We rent cleaning equipment to hospitals and clinics, and want a self-driving robot that disinfects empty rooms with UV-C light.
Our technicians will look after about 300 new robots a year.

1. Size: base within 600 x 600 mm, height up to 1,450 mm, mass up to 65 kg. It must turn on the spot inside an 800 mm circle.
2. Dose: at least 250 µW/cm² at 254 nm, 1 m away and 800 mm above the floor, to the front, rear, left and right at once.
3. Running time: 1.8 h with the lamps lit.
4. Charging: it must back on to our docks and be full within 6 h. The dock has two level contacts, centred, 83 mm (minus) and 126 mm (plus) above the floor, gives 10 A, and carries an infrared beacon. Where there is no dock, a 5 A charger with a 5.5 x 2.5 mm barrel plug must fill it within 10 h.
5. Driving: 0.8 m/s, finding its own way. It must climb 1:12 ramps, stay put on them without power, cross 8 mm door sills and stop before stairs.
6. People: the lamps must go out by themselves when someone comes within 4 m on any side. A stop button must cut lamps and drive without software. An operator outside must be able to look into the room first.
7. Stranded robots: one person must be able to push one away on a level floor with 20 N or less.
8. Stability: it must not tip on a 10 degree slope.
9. Hygiene: it is wiped with disinfectant daily. Spills must not reach mains-voltage parts.
10. Service: lamps of a standard type, changed on site with one hand tool. The battery must come out without dismantling the lamp section.

The maker should have general sheet-metal, machining and plastics shops, with outside suppliers for castings, mouldings, extrusions, coatings, electronics and wiring.

The designer's answer:

**What the hospital floor asks**

I plan on 55 kg, or 540 N. A 1:12 ramp pulls back with 45 N, which is 1.6 N m on each of two driven wheels of 70 mm radius. The ramp's foot and crest matter more. With castors 370 mm apart, a wheel midway must drop or rise by 185 / 24 = 7.7 mm to stay on the floor. The sill asks for 8 mm. Rigid drive wheels would hang in the air at the foot of a ramp, so they need springs and about 10 mm of travel each way.

**Turning inside 800 mm**

The base is 520 x 540 mm with 95 mm corners. Its farthest point lies 336 mm from the centre. With the drive axle in the middle, the robot turns in a 671 mm circle. An axle moved back to the rear castors, 185 mm off centre, would swing the front corners through 982 mm. So there are two driven wheels in the middle, 430 mm apart, and a castor in each corner.

**Dose against battery**

A 55 W twin-tube lamp gives about 156 µW/cm² at 1 m, so one bare lamp a side falls short. Two a side would reach 312, but eight lamps and the electronics draw about 27 A at 21 V. Over 1.8 h that is 1,020 Wh. The pack that fits between the wheels holds 25.2 V x 38 Ah = 958 Wh.

I use six lamps: two each at front and rear, one at each side. The draw is 21 A, or 441 W, and 1.8 h takes 794 Wh. Each side lamp then needs help from its mirror. Five facets show two whole images of the lamp, each about half as bright: 156 x (1 + 0.5 + 0.5) = 312 on paper, and I count on 300. The mirrors are polished 1 mm aluminium. Their 5 µm oxide film absorbs some UV, which is why I count on only half coming back.

**Wheels that stay on the floor**

Each wheel is a bought hub motor, rated at 4 N m and 10 N m at peak, against the ramp's 1.6. It needs no reducer. At 109 rpm it gives 0.8 m/s. Shorted windings only slow a wheel, so each motor has a spring-applied 4 N m brake to hold the ramp without power.

The motor is clamped in a milled 6061 arm, 100 mm from a 10 mm pivot pin. A spring 145 mm from the pin presses with 72 N. With the motor's own weight the tyre carries 72 x 1.45 + 34 = 138 N. In a full dip that falls to about 97 N, and the ramp then needs a grip of 45 / 194 = 0.23. Half the weight stays on the castors, 66 N each against a 50 kg rating. Rubber stops end the swing at 5.6 degrees, 9.8 mm at the wheel.

A latching handle on each brake stands in an end of the scanner slot. With both pushed forward, the robot rolls without current.

**A stack of plates**

A 5 mm steel floor plate carries the wheels, the battery and two bent castor beams of 6 mm S355. Four 30 x 30 aluminium posts lift a 5 mm aluminium deck. On it stand computer, inverter and a pedestal of four more posts, which carries the lamp core: two 5 mm plates joined by four 20 x 20 columns. The 8 kg battery lies just above the floor plate, and deck, posts and lamp core are aluminium, to keep the weight low.

**Liquid above, 230 V below**

The lamps stand on the pedestal's top plate, and their ballasts are mounted beneath it. That plate lies 2 mm above the window sills, so spills run outward. A sponge strip seals its edge, and gaskets seal the lamp holders and the fan. Lamp leads hang in drip loops, and the inverter stands 3 mm off the deck.

No quartz sleeve guards the tubes, because it would take UV. Those at front and rear lie 21 mm behind the face, and a PTFE hood keeps each tip from jumping out. A knock can still break the glass, so the lamps, spares too, come with an FEP film that holds the pieces; its loss has to be measured, for the sides can spare only 50 µW/cm², and ageing lamps use up much of that.

**Seeing people and edges**

Infrared sensors look to front and rear, and radars look through the plastic skins at the sides. Each covers 120 degrees, so neighbouring fields overlap by 30. Their rated reach is 5 m. The infrared sensors need a standing robot, so it doses only at stops. A camera in the head shows the room to the operator.

A lidar looks out of a slot round the front. Drop sensors in the corners look 69 mm ahead of the front castors' contacts. From 0.4 m/s the robot stops in 59 mm, given a tyre grip of 0.41; a lower speed for wet floors and ramps has to be worked out. Above 0.4 m/s the depth camera must see a metre of clear floor. Nothing measures distance behind, so the robot backs at 0.2 m/s over floor it has just crossed or scanned. The rear skirt must get ultrasonic sensors that stop the robot for anyone behind it and, as it docks, for anything nearer than the dock. Their places beside the dock contacts have to be worked out, and so do their wires, for all 20 pins of that skirt's plug are taken.

**Making 300 a year**

The tower shells are 885 mm tall, and 600 a year do not justify injection tools. Skirts, deck cover, shells and head are vacuum-formed in ABS or ASA, then drilled and routed. That asks for leaning walls and rounded edges. Frame parts and mirrors are laser-cut and mostly bent, posts are sawn from stock profile and tapped, arms and pivot blocks are milled, and pins and spring caps are turned. Small sensor holders are printed and bonded to the skirt.

Motors, castors, battery, lamps, ballasts, inverter, computer and sensors are bought.

**Cables, assembly and service**

Harnesses are finished on the bench, so only plugs are closed where the large groups meet. Motor leads have slack for the arm's swing, and the skirt leads are long enough to draw a skirt out and reach its plugs.

Assembly runs upward: castors, drives, battery cage and boards, deck, pedestal, deck cover, lamp core, head electronics. Battery, skirts, shells, head and lamps follow. For service, a lamp comes out through its window after two screws. With the rear skirt off, the battery slides out backward.

**Check against the brief**

- Size: met, 520 x 540 x 1,300 mm within 600 x 600 x 1,450, turning in 671 of 800 mm. Mass: 55 kg estimated against 65, to be weighed.
- Dose: about 430 µW/cm² front and rear and 300 at the sides on paper with new lamps, before the film's loss; to be tested with the film on, and with lamps near the end of their life. If the sides fall below 250, they need brighter mirrors or earlier lamp changes.
- Running time: met on paper with a new pack, 794 of 958 Wh; one worn below 83% falls short and must be replaced.
- Charging: 38 Ah at 10 A, less the board's own draw, takes 3.9 h plus the taper with the computer asleep, and about 8 h plus the taper by plug, against 6 and 10 h; docking and the tapers are to be tested. The computer must sleep on the plug, as awake it stretches this to about 14 h. The bars match your contacts' heights and poles. Safe docking is missed, as nothing sees a person between the robot and its dock.
- Speed: met, 0.8 m/s, but only over floor that the depth camera sees. Finding its way and stopping before stairs are to be tested.
- Ramp: met for torque, 1.6 N m against 4 from motor and brake; the grip of 0.23 is to be tested on wet floors.
- Sill: the travel suffices, 9.8 against 8 mm. Climbing needs a tyre grip of 0.52. The sill's edge meets the tyre 32.5 mm ahead of the axle, only 67.5 mm from the arm's pivot, so it carries 138 x 100 / 67.5 = 204 N and asks 6.6 N m of each motor, above its rating but below its peak. To be tested, above all on wet floors; if the tyres slip, the wheels must be larger.
- People: 5 m rated against 4 m; to be tested. These sensors are a second guard, so the room must still be cleared and shut. The head's camera looks only to the front, so the robot must turn for the operator to see the whole room; this view by Wi-Fi is to be tested.
- Stop button: missed as to reach. Its contacts drop lamps and drive directly, but it sits low, 305 mm up, on the left. It must move to the top of the head, within reach from every side. How its lead climbs past the lamps, and unplugs when the head comes off, has to be worked out.
- Pushing: about 2% of 540 N, or 11 N; to be tested.
- Stability: missed against a push; the slope is to be tested. With the centre of mass at an estimated 450 mm and the downhill castors swung inward, it tips at atan(163 / 450) = 20 degrees, less about 3.5 that the wheel springs let it lean. They begin to lift the uphill castors at about 10 degrees. A push of about 55 N at the head can tip it. The castors must stand further out, under a base of up to 600 mm, and weight be added low down; how much has to be worked out, as ramps then ask more wheel travel and more grip.
- Hygiene: the seals are to be tested. The fan's 56 mm bore and the 28 mm cable grommet beside it are open above the ballasts and must get splash guards. Whether the skins bear daily disinfectant isn't shown; please name yours, so that samples can be tried. In an isolated 230 V circuit a first fault goes unnoticed, and a second can then give a shock. So the inverter is bought with an insulation monitor that switches it off at the first; to be tested with a fault made on each pole.
- Service: met. Lamps have the standard 2G11 cap and need one hex key, and the battery leaves the tower in place.

The model that follows still lacks four changes named above: the sensors behind, the stop button on the head, the splash guards, and the wider stance with more weight low down. Each protects people, so I can't release the robot to you until all are made and tested.

design.py (build123d, millimetres) builds the pieces and their assembly, and ends with product, the parts list, where each made piece names the folder of its shop programs. Its other words: bodies: what moves as one, the first standing still; joins: how the copies of a body hold; joints: a tree, each at 0 in the pose drawn; stops: copies that meet at the end of a range; rolls: how it runs on the floor; springs: their two ends; order: each copy with the way it comes from, and how far; show: about six seconds of the product at work; along: threaded on before the wire is fixed; yearly: how many are made in a year; spec: the ratings, loads, sizes and flows of such a product; drives: what moves each axis; harnesses: wires and cables with their ends, holds and runs, cut to length. Part 1 of 4:

FILE: design.py
"""Self-driving UV-C disinfection robot: a lamp tower with four mirror bays on a two-wheel base."""
import functools
import math
from itertools import pairwise

from build123d import *


# ======== Sizes. The robot drives toward -y; its left is +x.

SIDES = (1, -1)
CLEAR = {3: 3.4, 4: 4.5, 5: 5.5, 6: 6.6, 8: 9}  # clearance holes by thread
CLINCH = {3: (4.2, 6.3, 1.5), 4: (5.4, 7.9, 2), 6: (8.7, 11, 4)}  # clinch nuts by thread: hole, body, height
STANDOFF_D = 7.1  # M4 clinch standoff
PILOT = 2.3  # for 2.9 tapping screws
RING_T, LOCK_WASHER = 0.8, (7.6, 4.1, 0.9)  # under each screw that carries current: a ring terminal and a lock washer
BRACKET_T = 2
PLATE_T = 5


def both(x, *rest):
    return [(s * x, *rest) for s in SIDES]


def corners(x, y, about=(0, 0)):
    return [(about[0] + s * x, about[1] + t * y) for t in (-1, 1) for s in SIDES]


def tan(degrees):
    return math.tan(math.radians(degrees))


# Skirt and scanner slot
BASE_W, BASE_L, BASE_R = 520, 540, 95  # at the seam
SKIRT_Z, SLOT_Z, SEAM_Z = 27, 174, 228
SKIRT_WALL, SKIRT_EDGE_R = 3, 10
SKIRT_DRAFT = 2.5
SLOT_END_Y = 30  # the skirt's halves part where the slot ends
JOINT_GAP = 0.5
TRIM = 12  # formed wall that runs on past a trimmed edge
FLANGE_OPENING = (482, 470, 60)
SKIRT_SCREW_YS, SKIRT_SCREW_Z = (-110, 0, 110), 52  # in the flanks, where a driver reaches them as the robot stands
BUFFER_T, BUFFER_H = 10, 40
# A drop sensor in each corner looks down 69 ahead of its castor's contact and 38 outside it. With 50 ms of delay the robot stops in 59 from 0.4 m/s;
# it goes faster only while the depth camera sees a metre of floor, and backs at 0.2 m/s, over floor that it has just crossed or scanned.
DROP_R, DROP_TURN, DROP_Z, DROP_WINDOW = 75, 40, 47, (46, 10)  # about the corner's centre
DROP_BODY, DROP_EAR_T, DROP_SCREWS, DROP_HOLDER = (29.5, 13, 13), 2, both(19, 0), (47, 16, 16)
SONAR_Z, SONAR_X, EYE_PITCH, EYE_D, EYE_HOLE = 91, 86, 34, 16, 16.5
HOLDER_T, CORNER_HOLDER_T, SONAR_BOARD = 10, 12, (56, 24, 1.6)
SONAR_SCREWS = [(0, 7), (0, -7)]
DEPTH_Z, DEPTH_WINDOW = 117, (76, 12)
BAR_ZS, BAR_L, BAR_W, BAR_PROUD = (126, 83), 76, 12, 1
BAR_FLANGE, BAR_SCREW_X = (100, 3), 44
DOCK_EYE_Z = 181
DOCK_EYES = [(18, 10, 12), (-18, 10, 12), (0, -15, 8)]  # across, up, diameter
DOCK_EYE_SCREWS = both(20, -13)
DOCK_BLOCK_Z, DOCK_BLOCK = 138, (108, 142, 10)
POWER_BUTTON, CHARGE_SOCKET = (-111, 105), (-70, 99)
CHARGE_COLLAR, CHARGE_DEPTH, DUST_CAP, TETHER_T = (13.8, 2.8), 16, (16, 4.4), 0.8  # diameter and rise of collar and cap
POWER_SWITCH, SERVICE_SWITCH, STOP_SWITCH = (22, 26, 2, 28), (12, 14, 1.5, 18), (22, 29.5, 11, 13)  # thread, collar, rise, depth
SERVICE_BUTTONS = [(82, 120), (82, 89)]  # reset, wheel release
KEEPER_X, KEEPER_Y = 244, 55
LINER_WALL, LINER_DRAFT, LINER_FLANGE = 2.5, 3, 24
LINER_NOSE_R = 98  # its wings lie along the lidar's last beams
LINER_SCREWS = both(100, -100) + both(200, -4)
HANDLE_X, HANDLE_SLOT_Y, HANDLE_SLOT = 241, -28, (62, 11)  # the brakes' release handles stand in the slot's two ends, under the lidar's beam

# Deck cover
DECK_Z = SEAM_Z + PLATE_T
COVER_TOP, COVER_WALL, COVER_DRAFT, SHOULDER_R = 305, 3, 3, 20
COLLAR_Z = 346
CROWN = [(404, 456, 130, COVER_TOP), (372, 376, 140, 314), (347, 314, 141, 329), (328, 274, 135, COLLAR_Z)]  # width, length, radius, z
STOP_AT = (220, 0)
STOP_HOLE = 22.3  # IEC 60947-5-1 panel cut-out

# Tower skin
TOWER_W, TOWER_D, TOWER_R, SHELL_WALL = 332, 276, 145, 2.5
SHELL_Z, HEAD_Z, TIP_Z = 368, 1120, 1253
RING_TOP, RING_WALL, RING_DRAFT = 376, 2.5, 3
INSIDE_SHELL = SHELL_WALL + 0.4  # what the shells close round lies this far under their skin
NECK_INSET = 27  # opening of the collar and the foot ring
RECESS_Y, RECESS_W, RECESS_Z, RECESS_R, RECESS_SLOPE = 105, 200, 459, 50, 30
FASCIA_T, FASCIA_GAP = 3, 1.5
SINK_D = 6.72  # ISO 10642 M3
BAY_Z, BAY_H, BAY_W, SIDE_BAY_W = 780, 550, 140, 114
SIDE_BAY_X, SIDE_BAY_ARCH = 145, 25
PIR_Z, PIR_D = 1090, 22
FASCIA_SCREW_ZS = (540, 780, 1020)

# Head
HEAD_WALL, HEAD_DRAFT, HEAD_EDGE_R = 3, 2, 4.5  # its walls lean, to leave the forming tool
SADDLE_Z, SADDLE_R = 1188, 220
HUMP_TOP = 1243
HUMP = [(222, 44, 50, 1175), (174, 6, 30, HUMP_TOP)]  # width, back face, radius, z
TURRET_Y, TURRET, HEIGHT = -69, (86, 56, 16), 1300
DISPLAY_Z, DISPLAY_WINDOW = 1181, (150, 84)
DISPLAY = (165, 100, 8)  # 7 inch panel
GASKET, GASKET_W, GASKET_T = (164, 98), 5, 4  # squeezed by a quarter
DISPLAY_SCREWS = corners(70, 40)
CAMERA_Z, LENS_Z, LENSES = 1252, 1270, [(-13, 16), (13, 10)]  # across, diameter
CAMERA_SCREWS = both(15, TURRET_Y - 6)
VENT, VENTS = (72, 4), [p for z in range(1133, 1174, 8) for p in both(46, z)]  # 3400 mm2 in the upright rear wall
HEAD_PILLARS, HEAD_PAD_Z = both(70, 62), 1208
FRAME_Y, FRAME_T = 94, 3  # face at the head's rim, and thickness, of the brackets that carry the display and the person sensors
FRAME_SCREWS, SENSOR_BRACKET_SCREWS = both(60, -74), both(15, -74)
PIR_BODY, PIR_SCREW_X = (38, 26, 6.5), 15
# Each bay has its person sensor. The domes see 120 degrees past their fascias, and a radar over each side bay as much through the shells:
# the four fields overlap by 30 degrees, and close all round 440 from the tower's axis.
RADAR_OUT = 58  # their brackets stand this much further out than the rear one
SPEAKER_X, SPEAKER_SCREWS = -106, [(0, 40), (0, -40)]

# Chassis
FLOOR_T = 5
FLOOR_UNDER = SKIRT_Z + SKIRT_WALL
FLOOR_Z = FLOOR_UNDER + FLOOR_T
FLOOR_PLAN = (478, 502)
CASTOR_X, CASTOR_Y, CASTOR_H, CASTOR_D, CASTOR_TRAIL, CASTOR_PITCH, CASTOR_ROOM = 175, 185, 85, 64, 22, 48, 58
CASTORS = corners(CASTOR_X, CASTOR_Y)
CASTOR_SCREWS = [p for c in CASTORS for p in corners(CASTOR_PITCH / 2, CASTOR_PITCH / 2, c)]
BEAM_W, BEAM_T, BEAM_R, BEAM_STEP_X, BEAM_END_X, BEAM_GRID = 70, 6, 10, 112, 211, (92, 22)
BEAM_TOP = FLOOR_Z + BEAM_T
BEAM_SCREWS = [p for y in (-CASTOR_Y, CASTOR_Y) for p in corners(*BEAM_GRID, (0, y))]
POST, POSTS = 30, both(108, -50) + both(108, 110)
PROFILES = {20: (6.2, 1.6, 11, 6, 1.7, 5), 30: (8.2, 2.2, 16.5, 9, 2.3, 6.8)}  # slot, lip, room, depth, web, core hole
HAMMER_NUTS = {20: (3, 10, 5.8, 3.1, 1.3), 30: (5, 15, 7.8, 4.3, 1.5)}  # by profile: thread, length, width, height, neck
BATTERY, BATTERY_Y = (170, 296, 85), 4
RUNNER, RUNNER_X, RUNNER_SCREW_Y, RUNNER_PILOT_L = (20, 290, 15), 50, 120, 11
RUNNER_ENDS, RUNNER_END_L = both(60, 236), 26
RUNNER_END_SCREWS = both(4, -7)  # side by side, so that their heads lie inside the opening of the rear skirt's flange
RUNNER_SCREWS = corners(RUNNER_X, RUNNER_SCREW_Y) + [(x + across, y + along) for x, y in RUNNER_ENDS for across, along in RUNNER_END_SCREWS]
BATTERY_Z = FLOOR_Z + RUNNER[2]
PAD, PAD_R, PAD_Z = (32, 16, 12), 4, 65  # squeezed by a third, with about 60 N
BATTERY_STOP_Y, BATTERY_STOP_SCREWS = BATTERY_Y + BATTERY[1] / 2, corners(30, 168)
CAGE_X, CAGE_TOP, CAGE_YS, CAGE_FOOT_X, CAGE_FOOT_YS = 88, 143, (-124, 145), 112, (-30, 90)
CAGE_SCREWS = both(103, -15) + both(103, 75)
TRAY_T, TRAY_REAR, TRAY_TAB_W, TRAY_SCREW_Z, TRAY_PEGS, PEG_L = 1.5, 152, 24, 130, both(60, -114), 4
TRAY_TOP = CAGE_TOP + TRAY_T
DRIVER_AT, DRIVER = (0, -57), (150, 97, 31)
DRIVER_SCREWS = corners(69, 42, DRIVER_AT)
BOARD_AT, BOARD, BOARD_R, STANDOFF_L = (0, 72), (170, 136, 1.6), 3, 10
BOARD_Z = CAGE_TOP + STANDOFF_L
BOARD_HOLES = corners(76, 62) + [(0, -62), (0, 62), (76, 0), (-76, 0), (0, 0)]
BOARD_SCREWS = [(BOARD_AT[0] + x, BOARD_AT[1] + y) for x, y in BOARD_HOLES]
LIDAR_Y, LIDAR_Z, LIDAR_W, LIDAR_FACE_Y = -220, 148, 60, -239
LIDAR_SCREWS = corners(20, 9, (0, LIDAR_Y))
LIDAR_BRACKET_SCREWS = both(36, -191)
DEPTH_SCREW_X = 36
RAIL_L, RAIL_FOOT_X, RAIL_TOP, RAIL_PLAY = 250, 221, 61, 0.2
RAIL_SCREWS = corners(230, 84) + corners(230, 114)
COMPUTER_AT, COMPUTER = (0, -200), (150, 100, 44)
COMPUTER_SCREWS = corners(82, 38, COMPUTER_AT)
INVERTER_AT, INVERTER, INVERTER_STANDOFF_L = (0, 195), (200, 96, 55), 8
INVERTER_Z = SEAM_Z + INVERTER_STANDOFF_L  # clear of a wet deck
INVERTER_SCREWS = corners(107, 34, INVERTER_AT)
# Cables pass the deck in rimmed grommets. The fan's air enters beyond the computer and the inverter, and runs along their fins.
FRONT_PASS, REAR_PASS, PASS_ROOM = (0, -46), (15, 112), 44
INLET, INLETS = (40, 10), [(x, y) for y in (-256, 250) for x in range(-96, 97, 48)]  # 3800 mm2
STOP_LEAD_AT, GROMMET = (135, 78), (20, 14)  # hole, bore

# Drive wheels and suspension
TRACK, WHEEL_D, WHEEL_W = 430, 140, 45
WELL_X, WELL_L = 170, 142
AXLE_Z = WHEEL_D / 2
AXLE_D, AXLE_FLAT = 16, 6.5  # the flat lies this far from the axis
ARM_X, ARM_W, ARM_L, ARM_TOP, ARM_UNDER, ARM_TAIL, BOSS_R = 157, 30, 100, 6, -10, 64, 14
ARM_SWING = 5.6  # 10 mm each way at the wheel
CAP_T, CAP_SCREWS = 10, corners(8, 15)  # 170 MPa with 4 kN in each screw
PIN_D, PIN_PLAY, BUSH_D, BUSH_PRESS, BUSH_FLANGE_T = 10, 0.03, 12, 0.04, 1  # ISO 3547 flanged bush 10 x 12
PIVOT_BLOCK, PIVOT_GAP, PIVOT_FLOOR, PIVOT_SCREW_X = (58, 30, 50), 32.4, 16, 22.5
PIVOT_SCREWS = [(s * ARM_X + t * PIVOT_SCREW_X, -ARM_L) for s in SIDES for t in SIDES]
PIVOT_DOWELS, PIVOT_DOWEL_SLIP = [(12, 8), (-12, -8)], 6.05  # they aim the wheel within 0.1 degree
FLOOR_DOWELS = [(s * ARM_X + x, y - ARM_L) for s in SIDES for x, y in PIVOT_DOWELS]
PIN_HEAD, PIN_L, CENTRE_DEPTH, CLIP_GROOVE, CLIP_AT = (14, 3), 63, 2, (8, 1.1), 58.6  # DIN 6799 size 8
# 72 N at 2 N/mm, for 138 N on the tyre and 180 N at full bump: half the weight stays on the castors, and a third on a sill
SPRING_Y, SPRING_D, SPRING_WIRE, SPRING_COILS, SPRING_FITTED, SPRING_FREE = 45, 25, 2.2, 10, 66, 102
SEAT_D, SEAT_DEPTH, ROD_D, ROD_L, ROD_HOLE = 26, 2, 10, 70, 15
SPRING_Z = AXLE_Z + ARM_TOP - SEAT_DEPTH
SPRING_TOP = SPRING_Z + SPRING_FITTED
BUMP_D, BUMP_WALL, BUMP_T = 18.5, 4, 10
SPIGOT_L, SPRING_CAP, LEAD_IN = 41, (28, 5), 0.8
ROD_SEAT = (ROD_D + 0.2, FLOOR_Z + ROD_L + SPIGOT_L - SPRING_TOP)
# Pushed forward with about 20 N, a handle turns its brake's cam ring into a detent, which holds the brake open without current; the robot then rolls with about 11 N.
# Before each job the motors pull against the closed brakes, so that a handle left forward is found.
RELEASE_LEAN, RELEASE_TURN = 9, 12
HANDLE_W, HANDLE_T, HANDLE_ROOT, HANDLE_OVER, HANDLE_TIP = 14, 4, 44, 79, 124  # the last three from the wheel's axis
HANDLE_SCREWS = [(0, 51), (0, 61)]

# Tower frame
FOOT_D, FOOT_CIRCLE = 264, 240
FOOT_Z = DECK_Z + PLATE_T
FOOT_SCREWS = [tuple(Vector(FOOT_CIRCLE / 2, 0).rotate(Axis.Z, a))[:2] for a in range(0, 360, 60)]
DOWELS, DOWEL_D, DOWEL_PRESS, DOWEL_SLIP = both(100, 15), 6, 5.97, 6.1
HEAD_ROOM = 16  # hole that passes an M8 button head
PEDESTALS = corners(88, 58)
COVER_PILLARS = corners(138, 48)
PILLAR_AF, PILLAR_L = 10, COLLAR_Z - COVER_WALL - DECK_Z
BAY_FLOOR_Z, CEILING_Z = 507, 1060  # the floor lies 2 above the windows' sills, and sheds liquid over them
BAY_UNDER, TOP_Z = BAY_FLOOR_Z - PLATE_T, CEILING_Z + PLATE_T
CORE_H, HEAD_PILLAR_L = CEILING_Z - BAY_FLOOR_Z, HEAD_PAD_Z - HEAD_WALL - TOP_Z
SEAL_T, SEAL_GAP = 3, 2  # sponge strip between the floor's edge and the shells
WET_GASKET_T, WET_GASKET_FITTED = 1.5, 1.2  # silicone sheet round each lamp holder and under the fan
COLUMN_X, COLUMN_FACE = 86, RECESS_Y - SHELL_WALL
COLUMNS = corners(COLUMN_X, COLUMN_FACE - 10)
MIRROR_T, TAB, TAB_SCREW_Y, CLIP_Z = 1, (20, 20), 12, 985
# A bay: its back's distance from the tower's axis, the edges of its facets (across, outward), its lamps
WIDE_BAY = (50, [(48, 0), (73, 52)], (28, -28))  # about 430 uW/cm2 at 1 m
NARROW_BAY = (98, [(17, 0), (48, 18), (58, 48)], (0,))  # the lamp and two whole images of it, each half as bright: about 300
BAYS = [(0, WIDE_BAY), (180, WIDE_BAY), (90, NARROW_BAY), (270, NARROW_BAY)]
LAMP_OFF, LAMP_Z, LAMP_LIFT = 28, 511, 7
LAMP_L, TUBE_D, TUBE_PITCH, LAMP_CAP, LAMP_PINS = 535, 17.5, 20, (44, 23.6, 24), (-15, -4, 4, 15)  # IEC 60061 cap 2G11
SOCKET, SOCKET_FLANGE, SOCKET_SEAL_T, SOCKET_SCREWS = (46, 24, 20), (54, 44, 4), 1.5, [(0, 17), (0, -17)]
FLANGE_TOP = BAY_UNDER - WET_GASKET_FITTED - LAMP_Z
# A keeper hoods each lamp's tip: it stops the lamp outward, sideways and upward before it can leave its clip or its holder.
LAMP_KEEPER, LAMP_KEEPER_Y, LAMP_PLAY, LAMP_END_PLAY = (54, 30, 20), -7, 0.5, 1
LAMP_KEEPER_SCREWS, KEEPER_STANDOFF_L = both(22, -14), 14
LAMP_KEEPER_Z = TOP_Z - KEEPER_STANDOFF_L - LAMP_KEEPER[2]
HOOD_DEPTH = LAMP_Z + LAMP_L + LAMP_END_PLAY - LAMP_KEEPER_Z
FAN_AT, FAN, FAN_PITCH, FAN_HOLE, FAN_BORE = (-39, 0), (60, 25), 50, 4.3, 56
FAN_Z, FAN_GASKET, FAN_GASKET_R = BAY_FLOOR_Z + WET_GASKET_FITTED, (62, 62), 7
FAN_SCREWS = corners(FAN_PITCH / 2, FAN_PITCH / 2, FAN_AT)
TRUNK_X, TRUNK_TIE_ZS = 36, (558, 706, 854, 1002)
RISER_AT, RISER_GROMMET = (TRUNK_X, -28), (35, 28)  # it passes the plugs, but lets little of the fan's air back
BALLAST_Y, BALLAST_Z, BALLAST_XS, BALLAST, BALLAST_PITCH = -23, 352, (50, 0, -50), (44, 150, 30), 164
BALLAST_SCREWS = [(x, BALLAST_Z + s * BALLAST_PITCH / 2) for x in BALLAST_XS for s in SIDES]
BALLAST_BRACKET_SCREWS = both(55, 24)
FOOT_EARTH, BAY_EARTH = (58, 62), (-30, 40)

LOW = (Align.CENTER, Align.CENTER, Align.MIN)
HIGH = (Align.CENTER, Align.CENTER, Align.MAX)
UP, DOWN, LEFT, RIGHT, FRONT, REAR = (0, 0, 1), (0, 0, -1), (1, 0, 0), (-1, 0, 0), (0, -1, 0), (0, 1, 0)


# ======== Places and shared sketches

def at(x, y, z, way=UP):
    """A place whose z axis points that way."""
    return Location(Plane((x, y, z), x_dir=(0, way[0], 0) if way[0] else (1, 0, 0), z_dir=way))


def skirt_lean(z):
    return (SEAM_Z - z) * tan(SKIRT_DRAFT)


def on_rear(x, z, depth=0):
    """A place on the skirt's rear face, or so deep under it; z points out, y up."""
    face = Plane((x, BASE_L / 2 - skirt_lean(z), z), x_dir=RIGHT, z_dir=(0, 1, -tan(SKIRT_DRAFT)))
    return Location(face.offset(-depth))


def on_flank(y, depth=0):
    """A place on the skirt's left flank, at the height of its screws."""
    face = Plane((BASE_W / 2 - skirt_lean(SKIRT_SCREW_Z), y, SKIRT_SCREW_Z), x_dir=REAR, z_dir=(1, 0, -tan(SKIRT_DRAFT)))
    return Location(face.offset(-depth))


def frame_y(z):
    """The brackets in the head lean with its wall."""
    return (z - HEAD_Z) * tan(HEAD_DRAFT) - FRAME_Y


def on_frame(z):
    return Location(Plane((0, frame_y(z), z), x_dir=LEFT, z_dir=(0, -1, tan(HEAD_DRAFT))))


def sonar_place(x, y, turn, holder):
    """The back of a sonar holder on the wall that lies one corner radius from x, y."""
    return Pos(x, y) * Rot(0, 0, turn) * at(0, skirt_lean(SONAR_Z) + SKIRT_WALL + holder - BASE_R, SONAR_Z, FRONT)


FRONT_SONARS = [sonar_place(s * SONAR_X, BASE_R - BASE_L / 2, 0, HOLDER_T) for s in SIDES]
CORNER_SONARS = [sonar_place(s * (BASE_W / 2 - BASE_R), BASE_R - BASE_L / 2, s * 45, CORNER_HOLDER_T) for s in SIDES]
SONARS = FRONT_SONARS + CORNER_SONARS
DOCK_BACK = SKIRT_WALL + DOCK_BLOCK[2]
BARS = [on_rear(0, z, DOCK_BACK) for z in BAR_ZS]
DOCK_SENSOR = on_rear(0, DOCK_EYE_Z, DOCK_BACK)
HUBS = [at(s * TRACK / 2, 0, AXLE_Z, (s, 0, 0)) for s in SIDES]
RELEASES = [hub * Rot(0, 0, s * RELEASE_LEAN) for s, hub in zip(SIDES, HUBS)]
BRAKES = [release * Rot(0, 0, s * RELEASE_TURN / 2) for s, release in zip(SIDES, RELEASES)]
MIRRORS = [Rot(0, 0, turn) * Pos(0, -bay[0], BAY_FLOOR_Z) for turn, bay in BAYS]
LAMPS = [Rot(0, 0, turn) * Pos(x, -bay[0] - LAMP_OFF, LAMP_Z) for turn, bay in BAYS for x in bay[2]]
CLIPS = [lamp * at(0, LAMP_OFF, CLIP_Z - LAMP_Z, FRONT) for lamp in LAMPS]
LAMP_KEEPERS = [Pos(0, 0, LAMP_KEEPER_Z - LAMP_Z) * lamp for lamp in LAMPS]
TAB_SCREWS = [tuple((mirror_at * Pos(0, TAB_SCREW_Y)).position)[:2] for mirror_at in MIRRORS]
FACES = [Rot(0, 0, 0), Rot(0, 0, 180)]  # front, rear
FASCIA_SCREWS = [face * at(s * COLUMN_X, -RECESS_Y - FASCIA_T, z, FRONT) for face in FACES for s in SIDES for z in FASCIA_SCREW_ZS]
PIRS = [face * on_frame(PIR_Z - (RECESS_Y - FRAME_Y) * tan(HEAD_DRAFT)) for face in FACES]
SENSOR_BRACKETS = [FACES[1], *(Rot(0, 0, s * 90) * Pos(0, -RADAR_OUT) for s in SIDES)]  # rear, left, right
RADARS = [bracket * PIRS[0] for bracket in SENSOR_BRACKETS[1:]]
DISPLAY_AT = on_frame(DISPLAY_Z)
DEPTH_AT = at(0, LIDAR_FACE_Y, DEPTH_Z, FRONT)
STOP = Pos(*STOP_AT, COVER_TOP)
BATTERY_AT = Pos(0, BATTERY_Y, BATTERY_Z)
BATTERY_INSERTS, INSERT_L = [at(s * 30, BATTERY[1] / 2, 40, REAR) for s in SIDES], 8
DROP_SENSORS = [Pos(*corner) * Rot(0, 0, turn) * Pos(0, -DROP_R, DROP_Z)
                for corner, turn in zip(corners(BASE_W / 2 - BASE_R, BASE_L / 2 - BASE_R), (DROP_TURN, -DROP_TURN, 180 - DROP_TURN, 180 + DROP_TURN))]
SKIRT_SCREWS = [face * on_flank(y) for face in FACES for y in SKIRT_SCREW_YS]
BUFFERS = [face * at(s * BEAM_STEP_X - BUFFER_T / 2, -CASTOR_Y - BEAM_W / 2, FLOOR_Z, LEFT) for face in FACES for s in SIDES]
TRAY_SCREWS = [at(x, y + POST / 2, TRAY_SCREW_Z, REAR) for x, y in POSTS[2:]]
EARTHS = [at(*FOOT_EARTH, FOOT_Z), at(*BAY_EARTH, BAY_UNDER, DOWN)]
TERMINALS = [bar * at(0, 0, -BAR_FLANGE[1], DOWN) for bar in BARS]

# Sockets of the bought units, in their own coordinates
SONAR_PORT, DOCK_PORT, DROP_PORT, PIR_PORT = (13, 12, -4.6), (0, 20, -4.6), (0, 2, DROP_BODY[2]), (0, 0, -6)
LIDAR_PORT, DEPTH_PORT, CAMERA_PORT, SPEAKER_PORT = (9, 30, 10), (20, 0, 0), (0, TURRET_Y + 10, 0), (15, -20, 8)
BATTERY_PORT = (-62, BATTERY[1] / 2, 71)
COMPUTER_PORTS = {"power": (-28, 50, 18), "link": (-9, 50, 18), "lidar": (9, 50, 18), "depth": (28, 50, 18), "touch": (14, 50, 32), "video": (36, 50, 32), "camera": (58, 50, 32)}
INVERTER_PORTS = {"in": (15, -48, 28), "remote": (-8, -48, 28), "out": (45, -48, 34)}
DRIVER_PORTS = {"phases 1": (62, 24, 18), "phases 2": (-62, 24, 18), "halls 1": (62, 2, 18), "halls 2": (-62, 2, 18), "power": (-38, 40, 18), "bus": (38, 40, 18)}
DISPLAY_PORTS = {"video": (28, -12, -12), "touch": (-6, -12, -12), "sound": (-30, -12, -12)}
BALLAST_IN, BALLAST_OUTS, LAMP_PORT = (0, 55, 30), both(11, -62, 30), (0, 0, -SOCKET[2])
TERMINAL_PITCH, STOP_PORT = 4, (0, 19, -34)


def on_post(post, z, way):
    return at(*post, z, way) * Pos(0, 0, POST / 2)


# Tie mounts
TIE_H, TAPE_Z, CROSSWISE = 4.5, 137, Rot(0, 0, 90)
TIE_MOUNTS = {
    **{f"motor {k}": ("Battery cage-1", at(s * (CAGE_X + 1), 45, 122, (s, 0, 0)) * CROSSWISE) for k, s in enumerate(SIDES, 1)},
    "riser": ("Ballast bracket-1", at(TRUNK_X, BALLAST_Y - BRACKET_T, 315, FRONT) * CROSSWISE),
    **{f"core {k}": ("Wide reflector-1", at(TRUNK_X, MIRROR_T - WIDE_BAY[0], z, REAR) * CROSSWISE) for k, z in enumerate(TRUNK_TIE_ZS, 1)},
    "neck": ("Head frame-1", on_frame(1122) * at(10, 0, -FRAME_T, DOWN) * CROSSWISE),
    "radar": ("Top plate-1", at(-60, -42, TOP_Z)),
    "lamp leads": ("Bay floor-1", at(4, 18, BAY_UNDER, DOWN) * CROSSWISE),
    "bond": ("Pedestal post-4", on_post(PEDESTALS[3], 365, LEFT) * CROSSWISE),
    "stop post": ("Pedestal post-3", on_post(PEDESTALS[2], 320, LEFT) * CROSSWISE),
    "collar": ("Deck cover-1", at(149.5, 0, COLLAR_Z - COVER_WALL, DOWN)),
    "front post": ("Base post-1", on_post(POSTS[0], 158, RIGHT)),
    "cage side": ("Battery cage-1", at(CAGE_X + 1, -95, 128, LEFT)),
    "front plug": ("Castor beam-1", at(136, 23 - CASTOR_Y, CASTOR_H + BEAM_T) * CROSSWISE),
    "front skirt": ("Front skirt-1", FACES[1] * on_rear(-150, TAPE_Z, SKIRT_WALL) * at(0, 0, 0, DOWN)),
    "dock block": ("Dock block-1", on_rear(0, 147, DOCK_BACK) * at(0, 0, 0, DOWN)),
    "bars": ("Dock block-1", on_rear(42, sum(BAR_ZS) / 2, DOCK_BACK) * at(0, 0, 0, DOWN)),
    "stop lead": ("Deck plate-1", at(100, STOP_LEAD_AT[1], SEAM_Z, DOWN)),
    **{name: ("Deck plate-1", at(x, y, SEAM_Z, DOWN) * CROSSWISE)
       for name, x, y in (("computer rear", 64, 60), ("computer", 14, 0), ("deck rear", 42, 60), ("deck", -10, 0), ("scanner", 18, -122), ("panel", -30, 175))},
}


def folded(plane, points, t, radius=None):
    """The section of a sheet folded along this centre line; the inside radius is one thickness unless given."""
    line, r = [Vector(p) for p in points], radius or t
    normals = [Vector(UP).cross(b - a).normalized() for a, b in pairwise(line)]
    mitres = [normals[0], *((a + b) / (1 + a.dot(b)) for a, b in pairwise(normals)), normals[-1]]
    skins = {s: [p + m * (s * t / 2) for p, m in zip(line, mitres)] for s in SIDES}
    with BuildSketch(plane) as section:
        Polygon(*skins[-1], *skins[1][::-1], align=None)
        for k, (a, b) in enumerate(pairwise(normals), 1):
            for s in SIDES:
                fillet(section.vertices().sort_by_distance(skins[s][k])[0], r if s * a.cross(b).Z > 0 else r + t)
    return section.sketch


def turned(*points):
    """Half a section for a revolve about z, from its corners as radius, height."""
    with BuildSketch(Plane.XZ) as section:
        with BuildLine():
            Polyline(*points, close=True)
        make_face()
    return section.sketch


def half_oval(inset):
    """The front shell's curve. Its arcs are centred behind the seam, which gives it draft there."""
    with BuildSketch() as plan:
        with Locations((0, TOWER_R - TOWER_D / 2)):
            SlotOverall(TOWER_W - 2 * inset, 2 * (TOWER_R - inset))
    return plan.sketch


def tower_plan(inset, z=0):
    with BuildSketch(Plane.XY.offset(z)) as plan:
        add(half_oval(inset))
        add(half_oval(inset), rotation=180, mode=Mode.INTERSECT)
    return plan.sketch


# ======== Covers. Each *_body is the skin, or what lies inset under it.

@functools.cache
def skirt_body(inset):
    grow = TRIM * tan(SKIRT_DRAFT) - inset
    with BuildPart() as body:
        with BuildSketch(Plane.XY.offset(SEAM_Z + TRIM)):
            RectangleRounded(BASE_W + 2 * grow, BASE_L + 2 * grow, BASE_R + grow)
        extrude(amount=SKIRT_Z + inset - SEAM_Z - TRIM, taper=SKIRT_DRAFT)
        fillet(body.edges().group_by(Axis.Z)[0], SKIRT_EDGE_R - inset)
    return body.part


def flange_opening():
    with BuildSketch() as opening:
        RectangleRounded(*FLANGE_OPENING)
        with Locations(*CASTORS):
            Circle(CASTOR_ROOM)
        with Locations(*[Pos(0, 0, -DROP_Z) * place for place in DROP_SENSORS]):
            SlotOverall(*DROP_WINDOW)
            Rectangle(*DROP_WINDOW, align=(Align.CENTER, Align.MIN))
    return opening.sketch


def skirt_tub():
    with BuildPart() as tub:
        add(skirt_body(0))
        add(skirt_body(SKIRT_WALL), mode=Mode.SUBTRACT)
        extrude(flange_opening(), FLOOR_Z, mode=Mode.SUBTRACT)
        with Locations(*SKIRT_SCREWS):
            Hole(CLEAR[4] / 2, 2 * SKIRT_WALL)
    return tub.part


def make_front_skirt():
    with BuildPart() as skirt:
        add(skirt_tub())
        split(bisect_by=Plane.XZ.offset(JOINT_GAP - SLOT_END_Y))
        split(bisect_by=Plane.XY.offset(SLOT_Z), keep=Keep.BOTTOM)
        with Locations(*SONARS), GridLocations(EYE_PITCH, 0, 2, 1):
            Cylinder(EYE_HOLE / 2, 25, align=LOW, mode=Mode.SUBTRACT)
        with BuildSketch(Plane(DEPTH_AT)):
            SlotOverall(*DEPTH_WINDOW)
        extrude(amount=30, mode=Mode.SUBTRACT)
    return skirt.part


def rear_holes():
    """Place and diameter of each round hole in the rear face."""
    eyes = [(on_rear(0, DOCK_EYE_Z) * Pos(x, y), d + 0.5) for x, y, d in DOCK_EYES]
    return eyes + [(on_rear(*POWER_BUTTON), 22.3)] + [(on_rear(*p), 12.3) for p in (CHARGE_SOCKET, *SERVICE_BUTTONS)]


def make_rear_skirt():
    with BuildPart() as skirt:
        add(skirt_tub())
        split(bisect_by=Plane.XZ.offset(-SLOT_END_Y), keep=Keep.BOTTOM)
        split(bisect_by=Plane.XY.offset(SEAM_Z - JOINT_GAP), keep=Keep.BOTTOM)
        for place, d in rear_holes():
            with Locations(place):
                Cylinder(d / 2, 4 * SKIRT_WALL, mode=Mode.SUBTRACT)
        with BuildSketch(Plane.XZ.offset(-BASE_L / 2)):
            with Locations(*[(0, z) for z in BAR_ZS]):
                SlotOverall(BAR_L + 1, BAR_W + 1)
        extrude(amount=15, mode=Mode.SUBTRACT)
    return skirt.part


def liner_plan(inset, z):
    """What lies behind the slot's back wall."""
    slope, reach = (SLOT_END_Y - LIDAR_Y) / (BASE_W / 2), BASE_W / 2 + 60
    with BuildSketch(Plane.XY.offset(z)) as plan:
        Polygon((0, LIDAR_Y), *both(reach, LIDAR_Y + reach * slope), align=None)
        fillet(plan.vertices().sort_by(Axis.Y)[0], LINER_NOSE_R)
        fillet(plan.vertices().group_by(Axis.Y)[-1], 15)
        if inset:
            offset(amount=-inset, kind=Kind.INTERSECTION)
    return plan.sketch


@functools.cache
def liner_body(inset):
    floor, top = SLOT_Z - JOINT_GAP - inset, SEAM_Z - inset
    with BuildPart() as body:
        extrude(liner_plan(inset, floor), top - floor, taper=LINER_DRAFT)
        fillet(body.edges().group_by(Axis.Z)[-1], 5 - inset)
        with Locations((0, -88, floor)):  # the floor runs on as the forming tool's base
            Box(610, 362, 20, align=HIGH)
        root = body.faces().filter_by(Plane.XY).sort_by(Axis.Z)[1].inner_wires()[0]
        fillet(root.edges(), 2 + inset)
    return body.part


def liner_rim():
    inset = skirt_lean(SLOT_Z) + SKIRT_WALL + JOINT_GAP
    with BuildSketch() as rim:
        RectangleRounded(BASE_W - 2 * inset, BASE_L - 2 * inset, BASE_R - inset)
        split(bisect_by=Plane.XZ.offset(-SLOT_END_Y - 5))
    return rim.sketch


def liner_window():
    """The scrap behind the top flange."""
    with BuildSketch() as window:
        add(liner_plan(LINER_FLANGE, 0))
        split(bisect_by=Plane.XZ.offset(-SLOT_END_Y - TRIM))
    return window.sketch


def liner_outline():
    with BuildSketch() as outline:
        add(liner_rim())
        add(liner_window(), mode=Mode.SUBTRACT)
        with Locations((0, LIDAR_Y)):
            RectangleRounded(LIDAR_W + 3, LIDAR_W + 3, 9, mode=Mode.SUBTRACT)
        with Locations(*both(HANDLE_X, HANDLE_SLOT_Y)):
            SlotOverall(*HANDLE_SLOT, rotation=90, mode=Mode.SUBTRACT)
    return outline.sketch


def make_slot_liner():
    with BuildPart() as liner:
        add(liner_body(0))
        add(liner_body(LINER_WALL), mode=Mode.SUBTRACT)
        extrude(liner_outline(), DECK_Z, mode=Mode.INTERSECT)
        with Locations(*[(x, y, SEAM_Z) for x, y in LINER_SCREWS]):
            Hole(CLEAR[4] / 2, 2 * LINER_WALL)
    return liner.part


def crown_section(k, inset):
    """Row k of the crown, moved inset square to its slope."""
    (w, l, r, z), low, high = CROWN[k], CROWN[max(k - 1, 0)], CROWN[min(k + 1, len(CROWN) - 1)]
    dx, dy = (inset * math.tan(math.atan2(high[3] - low[3], (low[i] - high[i]) / 2) / 2) for i in (0, 1))
    with BuildSketch(Plane.XY.offset(z - inset)) as section:
        RectangleRounded(w - 2 * dx, l - 2 * dy, r - (dx + dy) / 2)
    return section.sketch


@functools.cache
def cover_body(inset):
    grow = TRIM * tan(COVER_DRAFT) - inset
    with BuildPart() as body:
        with BuildSketch(Plane.XY.offset(DECK_Z - TRIM)):
            RectangleRounded(BASE_W + 2 * grow, BASE_L + 2 * grow, BASE_R + grow)
        extrude(amount=COVER_TOP - inset - DECK_Z + TRIM, taper=COVER_DRAFT)
        fillet(body.edges().group_by(Axis.Z)[-1], SHOULDER_R - inset)
        loft([crown_section(k, inset) for k in range(len(CROWN))])
        fillet(body.edges().group_by(Axis.Z)[-1], 6 - inset)
    return body.part


def make_deck_cover():
    with BuildPart() as cover:
        add(cover_body(0))
        add(cover_body(COVER_WALL), mode=Mode.SUBTRACT)
        split(bisect_by=Plane.XY.offset(DECK_Z + JOINT_GAP))
        extrude(tower_plan(NECK_INSET, COLLAR_Z), 2 * COVER_WALL, both=True, mode=Mode.SUBTRACT)
        with Locations(*[(x, y, COLLAR_Z) for x, y in COVER_PILLARS]):
            Hole(CLEAR[4] / 2, 2 * COVER_WALL)
        with Locations(STOP):
            Hole(STOP_HOLE / 2, 2 * COVER_WALL)
    return cover.part


@functools.cache
def ring_body(inset):
    under_skin = lambda z: INSIDE_SHELL + inset + (RING_TOP - z) * tan(RING_DRAFT)
    with BuildPart() as body:
        loft([tower_plan(under_skin(z), z) for z in (COLLAR_Z + inset, RING_TOP + TRIM)], ruled=True)
        fillet(body.edges().group_by(Axis.Z)[0], 5 - inset)
    return body.part


def make_foot_ring():
    with BuildPart() as ring:
        add(ring_body(0))
        add(ring_body(RING_WALL), mode=Mode.SUBTRACT)
        split(bisect_by=Plane.XY.offset(RING_TOP), keep=Keep.BOTTOM)
        extrude(tower_plan(NECK_INSET, COLLAR_Z), 2 * RING_WALL, both=True, mode=Mode.SUBTRACT)
        with Locations(*[(x, y, COLLAR_Z) for x, y in COVER_PILLARS]):
            Hole(CLEAR[4] / 2, 2 * RING_WALL)
    return ring.part


@functools.cache
def shell_body(inset):
    """The front half of the tower, with the U-shaped recess for the fascia."""
    grow, floor = inset * tan(45 - RECESS_SLOPE / 2), inset - RECESS_Y
    in_recess = lambda e: RECESS_Z - 40 < e.bounding_box().min.Z < HEAD_Z
    on_floor = lambda e: abs(e.bounding_box().min.Y - floor) < 0.01
    with BuildPart() as body:
        with BuildSketch(Plane.XY.offset(SHELL_Z - TRIM)):
            add(half_oval(inset))
        extrude(amount=TIP_Z - SHELL_Z + 2 * TRIM)
        split(bisect_by=Plane.XZ.offset(-3))
        with BuildSketch(Plane.XZ.offset(-floor)):
            with Locations((0, RECESS_Z - grow)):
                RectangleRounded(RECESS_W + 2 * grow, HEIGHT, RECESS_R + grow, align=(Align.CENTER, Align.MIN))
        extrude(amount=45, taper=-RECESS_SLOPE, mode=Mode.SUBTRACT)
        fillet([e for e in body.edges().filter_by(in_recess) if e.bounding_box().max.Y < floor - 1], 6 - inset)
        fillet(body.edges().filter_by(in_recess).filter_by(on_floor), 2 + inset)
    return body.part


def petal_cut():
    """What is trimmed from the shell's top, seen from the front: it leaves two pointed petals."""
    with BuildSketch(Plane.XZ) as cut:
        with BuildLine():
            flare = TangentArc((RECESS_W / 2 + 1, HEAD_Z + 3), (TOWER_W / 2 - 1, TIP_Z), tangent=(0, 1))
            root = TangentArc(flare @ 0, (RECESS_W / 2 - 8, HEAD_Z - 6), tangent=(0, -1))
            beyond = flare @ 1 + (flare % 1) * 8
            Polyline(flare @ 1, beyond, (0, beyond.Y), (0, (root @ 1).Y), root @ 1)
        make_face()
        mirror(about=Plane.YZ)
    return cut.sketch


def bay_window(grow):
    """The shell's is larger than the fascia's, but their sills are level."""
    with BuildSketch(Plane.XZ) as window:
        with Locations((0, BAY_Z + grow / 2)):
            RectangleRounded(BAY_W + 2 * grow, BAY_H + grow, 4 + 2 * grow)
        with Locations((0, PIR_Z)):
            Circle(PIR_D / 2 + 0.5 + grow)
    return window.sketch


def make_tower_shell():
    with BuildPart() as shell:
        add(shell_body(0))
        add(shell_body(SHELL_WALL), mode=Mode.SUBTRACT)
        with Locations((0, -JOINT_GAP / 2, SHELL_Z)):
            Box(2 * TOWER_W, TOWER_D, TIP_Z - SHELL_Z, align=(Align.CENTER, Align.MAX, Align.MIN), mode=Mode.INTERSECT)
        extrude(petal_cut(), TOWER_D, both=True, mode=Mode.SUBTRACT)
        extrude(bay_window(SHELL_WALL), TOWER_D, mode=Mode.SUBTRACT)
        with BuildSketch(Plane.XZ):  # half of each side bay, with arched ends
            with Locations(*both(SIDE_BAY_X + 2 * SIDE_BAY_ARCH, BAY_Z)):
                RectangleRounded(4 * SIDE_BAY_ARCH, BAY_H, SIDE_BAY_ARCH)
        extrude(amount=SIDE_BAY_W / 2, both=True, mode=Mode.SUBTRACT)
        with Locations(*FASCIA_SCREWS[:6]):
            Hole(CLEAR[4] / 2, 2 * FASCIA_T)
    return shell.part


def make_fascia():
    with BuildPart() as fascia:
        with BuildSketch(Plane.XZ.offset(RECESS_Y)) as outline:
            with Locations((0, HEAD_Z - JOINT_GAP)):
                Rectangle(RECESS_W - 2 * FASCIA_GAP, HEAD_Z - JOINT_GAP - RECESS_Z - FASCIA_GAP, align=(Align.CENTER, Align.MAX))
            fillet(outline.vertices().group_by(Axis.Y)[0], RECESS_R - FASCIA_GAP)
        extrude(amount=FASCIA_T)
        extrude(bay_window(0), TOWER_D, mode=Mode.SUBTRACT)
        with Locations(*FASCIA_SCREWS[:6]):
            CounterSinkHole(CLEAR[3] / 2, SINK_D / 2, FASCIA_T, 90)
    return fascia.part


def head_plan(inset, z):
    """The head fills the shells; front and rear it steps out flush with the fascias."""
    inset += (z - HEAD_Z) * tan(HEAD_DRAFT)
    ledge = RECESS_Y - INSIDE_SHELL - inset
    with BuildSketch(Plane.XY.offset(z)) as plan:
        add(tower_plan(INSIDE_SHELL + inset))
        Rectangle(TOWER_W, 2 * ledge, mode=Mode.INTERSECT)
        fillet(plan.vertices(), 14 - inset)
        RectangleRounded(RECESS_W - 2 * inset, 2 * (RECESS_Y + FASCIA_T - inset), 14 - inset)
        fillet(plan.vertices().filter_by(lambda v: abs(abs(v.Y) - ledge) < 0.01 and abs(v.X) < RECESS_W / 2), 3 + inset)
    return plan.sketch


def hump_body(inset):
    """The rise in the head's saddle that holds the display; it runs on past the front."""
    (w0, back0, _, z0), (w1, back1, _, z1) = HUMP
    dx, dy = (inset * math.tan(math.atan2(z1 - z0, run) / 2) for run in ((w0 - w1) / 2, back0 - back1))
    with BuildPart() as hump:
        for w, back, r, z in HUMP:
            with BuildSketch(Plane.XY.offset(z - inset)):
                with Locations((0, back - dy)):
                    RectangleRounded(w - 2 * dx, 240, r - (dx + dy) / 2, align=(Align.CENTER, Align.MAX))
        loft(ruled=True)
        fillet(hump.edges().group_by(Axis.Z)[-1], 12 - inset)
    return hump.part


def saddle_cut(inset):
    with BuildPart() as saddle:
        with Locations((0, 0, SADDLE_Z + SADDLE_R)):
            Cylinder(SADDLE_R + inset, TOWER_D, rotation=(90, 0, 0))
        add(hump_body(inset), mode=Mode.SUBTRACT)
        on_saddle = lambda p: abs(math.hypot(p.X, p.Z - SADDLE_Z - SADDLE_R) - SADDLE_R - inset) < 0.01 and p.Z < HUMP_TOP and abs(p.Y) < TOWER_D / 2 - 1
        fillet(saddle.edges().filter_by(lambda e: on_saddle(e @ 0.5)), 4 + inset)
    return saddle.part


@functools.cache
def head_body(inset):
    (w, d, r), foot = TURRET, HUMP_TOP - 2 * HEAD_WALL
    with BuildPart() as pad:  # a level seat for a screw, raised so that no liquid stands on it
        Cone(17 - 0.8 * inset, 13 - 0.8 * inset, 20, align=HIGH)
        fillet(pad.edges().sort_by(Axis.Z)[-1], HEAD_EDGE_R - inset)
    with BuildPart() as body:
        loft([head_plan(inset, z) for z in (HEAD_Z - TRIM, TIP_Z + TRIM)], ruled=True)
        add(saddle_cut(inset), mode=Mode.SUBTRACT)
        walls = body.faces().filter_by(lambda f: f.bounding_box().min.Z < HEAD_Z)
        fillet(walls.edges().filter_by(lambda e: e.bounding_box().min.Z > HEAD_Z), HEAD_EDGE_R - inset)
        with BuildSketch(Plane.XY.offset(foot)):
            with Locations((0, TURRET_Y)):
                RectangleRounded(w - 2 * inset, d - 2 * inset, r - inset)
        extrude(amount=HEIGHT - inset - foot, taper=HEAD_DRAFT)
        fillet(body.edges().group_by(Axis.Z)[-1], 11 - inset)
        fillet(body.faces().filter_by(lambda f: f.inner_wires()).sort_by(Axis.Z)[-1].inner_wires()[0].edges(), 2 + inset / 2)
        with Locations(*[(x, y, HEAD_PAD_Z - inset) for x, y in HEAD_PILLARS]):
            add(pad.part)
    return body.part


def display_window():
    with BuildSketch(Plane.XZ) as window:
        with Locations((0, DISPLAY_Z)):
            RectangleRounded(*DISPLAY_WINDOW, 3)
    return window.sketch


def head_vents():
    """The outlet for cooling air and sound."""
    with BuildSketch(Plane.XZ) as vents:
        with Locations(*VENTS):
            SlotOverall(*VENT)
    return vents.sketch


def make_head():
    with BuildPart() as head:
        add(head_body(0))
        add(head_body(HEAD_WALL), mode=Mode.SUBTRACT)
        split(bisect_by=Plane.XY.offset(HEAD_Z))
        extrude(display_window(), TOWER_D, mode=Mode.SUBTRACT)
        extrude(head_vents(), -TOWER_D, mode=Mode.SUBTRACT)
        for x, d in LENSES:
            with Locations(at(x, TURRET_Y, LENS_Z, FRONT)):
                Cylinder(d / 2, TURRET[1], align=LOW, mode=Mode.SUBTRACT)
        with Locations(*[(x, y, HEAD_PAD_Z) for x, y in HEAD_PILLARS]):
            Hole(CLEAR[4] / 2, 2 * HEAD_WALL)
    return head.part


def make_display_gasket():
    """Sticks on the display's border; the head's leaning wall closes on it as the head goes down"""
    with BuildPart() as gasket:
        with BuildSketch():
            RectangleRounded(*GASKET, PAD_R)
            RectangleRounded(*(side - 2 * GASKET_W for side in GASKET), PAD_R, mode=Mode.SUBTRACT)
        extrude(amount=GASKET_T)
    return gasket.part


# ======== Fittings of the skirt

def sonar_holder(place):
    """Bonded inside the skirt, whose curve it takes"""
    with BuildPart() as holder:
        with BuildSketch():
            RectangleRounded(SONAR_BOARD[0] + 2, SONAR_BOARD[1] + 2, 4)
        extrude(amount=20)
        with Locations(place.inverse()):
            add(skirt_body(SKIRT_WALL + 0.1), mode=Mode.INTERSECT)
        with GridLocations(EYE_PITCH, 0, 2, 1):
            Hole(EYE_HOLE / 2)
        with Locations(*SONAR_SCREWS):
            Hole(PILOT / 2)
    return holder.part


def make_sonar_holder():
    return sonar_holder(FRONT_SONARS[0])


def make_corner_sonar_holder():
    return sonar_holder(CORNER_SONARS[0])


def make_drop_sensor_holder():
    """Bonded into a corner of the skirt; the sensor hangs under it by its ears"""
    w, d, h = DROP_HOLDER
    with BuildPart() as holder:
        with Locations((0, -d / 4, DROP_EAR_T)):
            Box(w, d, h, align=LOW)
        with Locations(DROP_SENSORS[0].inverse()):
            add(skirt_body(SKIRT_WALL + 0.1), mode=Mode.INTERSECT)
        Box(DROP_BODY[0] + 1, 2 * d, DROP_BODY[2] + 0.5, align=LOW, mode=Mode.SUBTRACT)
        with Locations(DROP_PORT):
            Box(14, 9, h, mode=Mode.SUBTRACT)
        with Locations(*DROP_SCREWS):
            Hole(PILOT / 2)
    return holder.part


def make_skirt_buffer():
    """Bonded inside each end of the skirt. It rests on the floor plate, and takes a knock into the castor beam"""
    wall = lambda up: (CASTOR_Y + BEAM_W / 2 + SKIRT_WALL + 0.1 + skirt_lean(FLOOR_Z + up) - BASE_L / 2, up)
    with BuildPart() as buffer:
        with BuildSketch() as outline:
            Polygon(wall(0), (-JOINT_GAP, 0), (-JOINT_GAP, BUFFER_H), wall(BUFFER_H), align=None)
            chamfer(outline.vertices().group_by(Axis.Y)[0], 3)
        extrude(amount=BUFFER_T)
    return buffer.part


def make_skirt_keeper():
    """Bonded inside the rear skirt's flank; its groove slides over a screw head under the deck plate"""
    reach = BASE_W / 2 - SKIRT_WALL - 0.1 - KEEPER_X
    with BuildPart() as keeper:
        with BuildSketch(Plane.XZ):
            Polygon((-9, -1), (-9, -16), (reach - 16 * tan(SKIRT_DRAFT), -16), (reach - tan(SKIRT_DRAFT), -1), align=None)
        extrude(amount=15, both=True)
        Box(9, 30, 13, mode=Mode.SUBTRACT)
        chamfer(keeper.edges(Select.LAST).filter_by(Axis.Z), 1.5)
    return keeper.part

def make_dock_block():
    """Bonded behind the rear face, it carries and insulates the charging bars"""
    here = on_rear(0, DOCK_BLOCK_Z, DOCK_BACK).inverse()
    with BuildPart() as block:
        with BuildSketch():
            RectangleRounded(*DOCK_BLOCK[:2], 8)
            with Locations(*[here * bar for bar in BARS]):
                SlotOverall(BAR_L + 0.5, BAR_W + 0.5, mode=Mode.SUBTRACT)
                with Locations(*both(BAR_SCREW_X, 0)):
                    Circle(PILOT / 2, mode=Mode.SUBTRACT)
            with Locations(here * DOCK_SENSOR):
                for x, y, d in DOCK_EYES:
                    with Locations((x, y)):
                        Circle(d / 2 + 0.25, mode=Mode.SUBTRACT)
                with Locations(*DOCK_EYE_SCREWS):
                    Circle(PILOT / 2, mode=Mode.SUBTRACT)
        extrude(amount=DOCK_BLOCK[2])
    return block.part


def make_charging_bar():
    with BuildPart() as bar:
        Box(BAR_FLANGE[0], BAR_W + 2, BAR_FLANGE[1], align=HIGH)
        with BuildSketch():
            SlotOverall(BAR_L, BAR_W)
        extrude(amount=DOCK_BACK + BAR_PROUD)
        chamfer(bar.edges().group_by(Axis.Z)[-1], 0.5)
        with Locations(*both(BAR_SCREW_X, 0)):
            Hole(CLEAR[3] / 2)
        with Locations((0, 0, -BAR_FLANGE[1])):
            Hole(4 / 2, 9)  # M4 for the ring terminal
    return bar.part


# ======== Chassis

def make_floor_plate():
    with BuildPart() as plate:
        with BuildSketch() as plan:
            Rectangle(*FLOOR_PLAN)
            with Locations(*corners(CASTOR_X + CASTOR_ROOM, CASTOR_Y + CASTOR_ROOM)):
                RectangleRounded(4 * CASTOR_ROOM, 4 * CASTOR_ROOM, CASTOR_ROOM, mode=Mode.SUBTRACT)
            with Locations(*both(WELL_X + WELL_L / 2, 0)):
                RectangleRounded(WELL_L, WELL_L, 20, mode=Mode.SUBTRACT)
            fillet([v for axis in (Axis.X, Axis.Y) for k in (0, -1) for v in plan.vertices().group_by(axis)[k]], 4)
        extrude(amount=FLOOR_T)
        tapped = [(4, RAIL_SCREWS), (5, CAGE_SCREWS + BATTERY_STOP_SCREWS + LIDAR_BRACKET_SCREWS)]
        plain = [(DOWEL_PRESS, FLOOR_DOWELS), (CLEAR[3], RUNNER_SCREWS), (CLEAR[5], both(ARM_X, SPRING_Y)), (CLEAR[6], PIVOT_SCREWS + BEAM_SCREWS), (CLEAR[8], POSTS)]
        for d, places in tapped + plain:
            with Locations(*places):
                Hole(d / 2)
    return plate.part


def make_skirt_rail():
    """Bridges a wheel well, and takes the screws of both skirts. Drawn as the left one."""
    depth, low = SKIRT_WALL + RAIL_PLAY + BRACKET_T / 2, FLOOR_Z + BRACKET_T / 2
    line = [(RAIL_FOOT_X, low), *((BASE_W / 2 - skirt_lean(z) - depth, z) for z in (low, RAIL_TOP))]
    with BuildPart() as rail:
        extrude(folded(Plane.XZ, line, BRACKET_T), RAIL_L / 2, both=True)
        with Locations((0, 0, FLOOR_Z)):
            Box(BASE_W, WELL_L + 4, 6 * BRACKET_T, mode=Mode.SUBTRACT)
        fillet(rail.edges().filter_by(SKIRT_SCREWS[0].z_axis).group_by(Axis.Z)[-1], 4)
        with Locations(*[on_flank(y, depth) for y in SKIRT_SCREW_YS]):
            Hole(CLINCH[4][0] / 2, BRACKET_T)
        with Locations(*RAIL_SCREWS):
            Hole(CLEAR[4] / 2)
    return rail.part


def make_castor_beam():
    """Lies on the floor plate and steps up at each end to the seat of a castor. Drawn as the front one."""
    low, high = BEAM_T / 2, CASTOR_H - FLOOR_Z + BEAM_T / 2
    line = [(-BEAM_END_X, high), (-BEAM_STEP_X, high), (-BEAM_STEP_X, low), (BEAM_STEP_X, low), (BEAM_STEP_X, high), (BEAM_END_X, high)]
    with BuildPart() as beam:
        extrude(folded(Plane.XZ, line, BEAM_T, BEAM_R), BEAM_W / 2, both=True)
        ends = beam.edges().filter_by(Axis.Z).group_by(Axis.X)
        fillet(ends[0] + ends[-1], 11)
        for d, places in ((6, CASTOR_SCREWS + BEAM_SCREWS), (CLEAR[5], BATTERY_STOP_SCREWS + LIDAR_BRACKET_SCREWS)):
            with Locations(*[(x, y + CASTOR_Y) for x, y in places if y < 0]):
                Hole(d / 2)
    return beam.part


def slotted_section(size):
    """T-slot profile 20 x 20 slot 6, or 30 x 30 slot 8."""
    slot, lip, room, depth, web, core = PROFILES[size]
    face, lean = size / 2, web / math.sqrt(2)
    flank = [(face - depth - lean, face - depth), (room / 2, room / 2 + lean), (room / 2, face - lip), (slot / 2, face - lip), (slot / 2, face)]
    with BuildSketch() as section:
        RectangleRounded(size, size, 1.5)
        with PolarLocations(0, 4):
            Polygon(*flank, *[(-x, y) for x, y in flank[::-1]], align=None, mode=Mode.SUBTRACT)
        Circle(core / 2, mode=Mode.SUBTRACT)
    return section.sketch


def tapped_bar(section, length, thread):
    """A length of stock, tapped three diameters deep at both ends."""
    with BuildPart() as bar:
        extrude(section, length)
        with Locations((0, 0, 0), (0, 0, length)):
            Hole(thread / 2, 3 * thread)
    return bar.part


def make_base_post():
    return tapped_bar(slotted_section(POST), SEAM_Z - FLOOR_Z, 8)


def make_pedestal_post():
    return tapped_bar(slotted_section(POST), BAY_UNDER - FOOT_Z, 8)


def make_tower_column():
    return tapped_bar(slotted_section(20), CORE_H, 6)


def pillar(length):
    with BuildSketch() as section:
        RegularPolygon(PILLAR_AF / 2, 6, major_radius=False)
    return tapped_bar(section.sketch, length, 4)


def make_cover_pillar():
    return pillar(PILLAR_L)


def make_head_pillar():
    return pillar(HEAD_PILLAR_L)


def make_battery_cage():
    """A tunnel, out of which the battery slides to the rear; the board tray lies on its roof."""
    low, high = BRACKET_T / 2, CAGE_TOP - FLOOR_Z - BRACKET_T / 2
    line = [(-CAGE_FOOT_X, low), (-CAGE_X, low), (-CAGE_X, high), (CAGE_X, high), (CAGE_X, low), (CAGE_FOOT_X, low)]
    (front, rear), (foot_front, foot_rear) = CAGE_YS, CAGE_FOOT_YS
    with BuildPart() as cage:
        extrude(folded(Plane.XZ, line, BRACKET_T), BATTERY[1], both=True)
        with BuildSketch(Plane.YZ):  # the walls narrow to feet that stand between the posts
            Polygon((foot_front, 0), (foot_rear, 0), (foot_rear, 15), (rear, high - 20), (rear, CAGE_TOP), (front, CAGE_TOP), (front, high - 20), (foot_front, 15), align=None)
        extrude(amount=CAGE_FOOT_X, both=True, mode=Mode.INTERSECT)
        for d, places in ((CLEAR[5], CAGE_SCREWS), (CLINCH[3][0], TRAY_PEGS)):
            with Locations(*places):
                Hole(d / 2)
    return cage.part


def make_board_tray():
    """Carries the motor driver and the control board. Its forks slide under two pegs, and its tabs are screwed to the rear posts."""
    (post_x, post_y), front, level = POSTS[2], CAGE_YS[0], CAGE_TOP + TRAY_T / 2
    wall = post_y + POST / 2 + TRAY_T / 2
    with BuildPart() as tray:
        with BuildSketch(Plane.XY.offset(CAGE_TOP)) as plan:
            with Locations((0, TRAY_REAR)):
                Rectangle(BOARD[0], TRAY_REAR - front, align=(Align.CENTER, Align.MAX))
                Rectangle(2 * post_x + TRAY_TAB_W, 20, align=(Align.CENTER, Align.MAX))
            fillet(plan.vertices().group_by(Axis.Y)[-1], 4)
            with Locations(*[(x, front) for x, _ in TRAY_PEGS]):
                SlotCenterToCenter(2 * (TRAY_PEGS[0][1] - front + 2), CLINCH[3][0] + 0.6, rotation=90, mode=Mode.SUBTRACT)
            chamfer(plan.vertices().group_by(Axis.Y)[0], 4)
        extrude(amount=TRAY_T)
        for s in SIDES:
            extrude(folded(Plane.YZ.offset(s * post_x), [(wall, TRAY_SCREW_Z - 10), (wall, level), (wall + 10, level)], TRAY_T), TRAY_TAB_W / 2, both=True)
        with Locations(*TRAY_SCREWS):
            Hole(CLEAR[6] / 2, TRAY_T)  # wide for M5, to take up the frame's tolerances
        for d, places in ((4, DRIVER_SCREWS), (CLINCH[3][0], BOARD_SCREWS)):
            with Locations(*[(x, y, level) for x, y in places]):
                Hole(d / 2, TRAY_T)
    return tray.part


def runner(length, screws):
    with BuildPart() as bar:
        Box(RUNNER[0], length, RUNNER[2], align=LOW)
        with Locations(*screws):
            Hole(PILOT / 2, RUNNER_PILOT_L)
    return bar.part


def make_battery_runner():
    """Lifts the battery over the castor beam."""
    return runner(RUNNER[1], [(0, s * RUNNER_SCREW_Y) for s in SIDES])


def make_runner_end():
    """Carries the battery on behind the beam; its rear stop passes between the two."""
    return runner(RUNNER_END_L, RUNNER_END_SCREWS)


def make_battery_pad():
    with BuildPart() as pad:
        with BuildSketch():
            RectangleRounded(*PAD[:2], PAD_R)
        extrude(amount=PAD[2])
    return pad.part


def make_battery_stop():
    """The front one carries a pad and holds the battery down by its lip; the rear one is screwed to the battery and comes out with it."""
    wall, low = BATTERY_STOP_Y + BRACKET_T / 2, BRACKET_T / 2
    lip = BATTERY_Z + BATTERY[2] + 1 - BEAM_TOP + low
    with BuildPart() as stop:
        extrude(folded(Plane.YZ, [(132, lip), (wall, lip), (wall, low), (178, low)], BRACKET_T), 42, both=True)
        ends = stop.edges().filter_by(Axis.Z).group_by(Axis.Y)
        fillet(ends[0] + ends[-1], 5)
        with Locations(*BATTERY_STOP_SCREWS[2:], *[Pos(0, 0, -BEAM_TOP) * BATTERY_AT * insert for insert in BATTERY_INSERTS]):
            Hole(CLEAR[5] / 2)
    return stop.part


def make_lidar_bracket():
    wall, low, high = LIDAR_FACE_Y + BRACKET_T / 2, BEAM_TOP + BRACKET_T / 2, LIDAR_Z - BRACKET_T / 2
    with BuildPart() as bracket:
        extrude(folded(Plane.YZ, [(-182, low), (wall, low), (wall, high), (-196, high)], BRACKET_T), 45, both=True)
        for d, z, places in ((CLEAR[5], low, LIDAR_BRACKET_SCREWS), (CLEAR[3], high, LIDAR_SCREWS)):
            with Locations(*[(x, y, z) for x, y in places]):
                Hole(d / 2, BRACKET_T)
        with BuildSketch(Plane(DEPTH_AT)):
            with Locations(*both(DEPTH_SCREW_X, 0)):
                Circle(CLEAR[3] / 2)
            with Locations(DEPTH_PORT):
                RectangleRounded(18, 14, 3)
        extrude(amount=-BRACKET_T, mode=Mode.SUBTRACT)
    return bracket.part
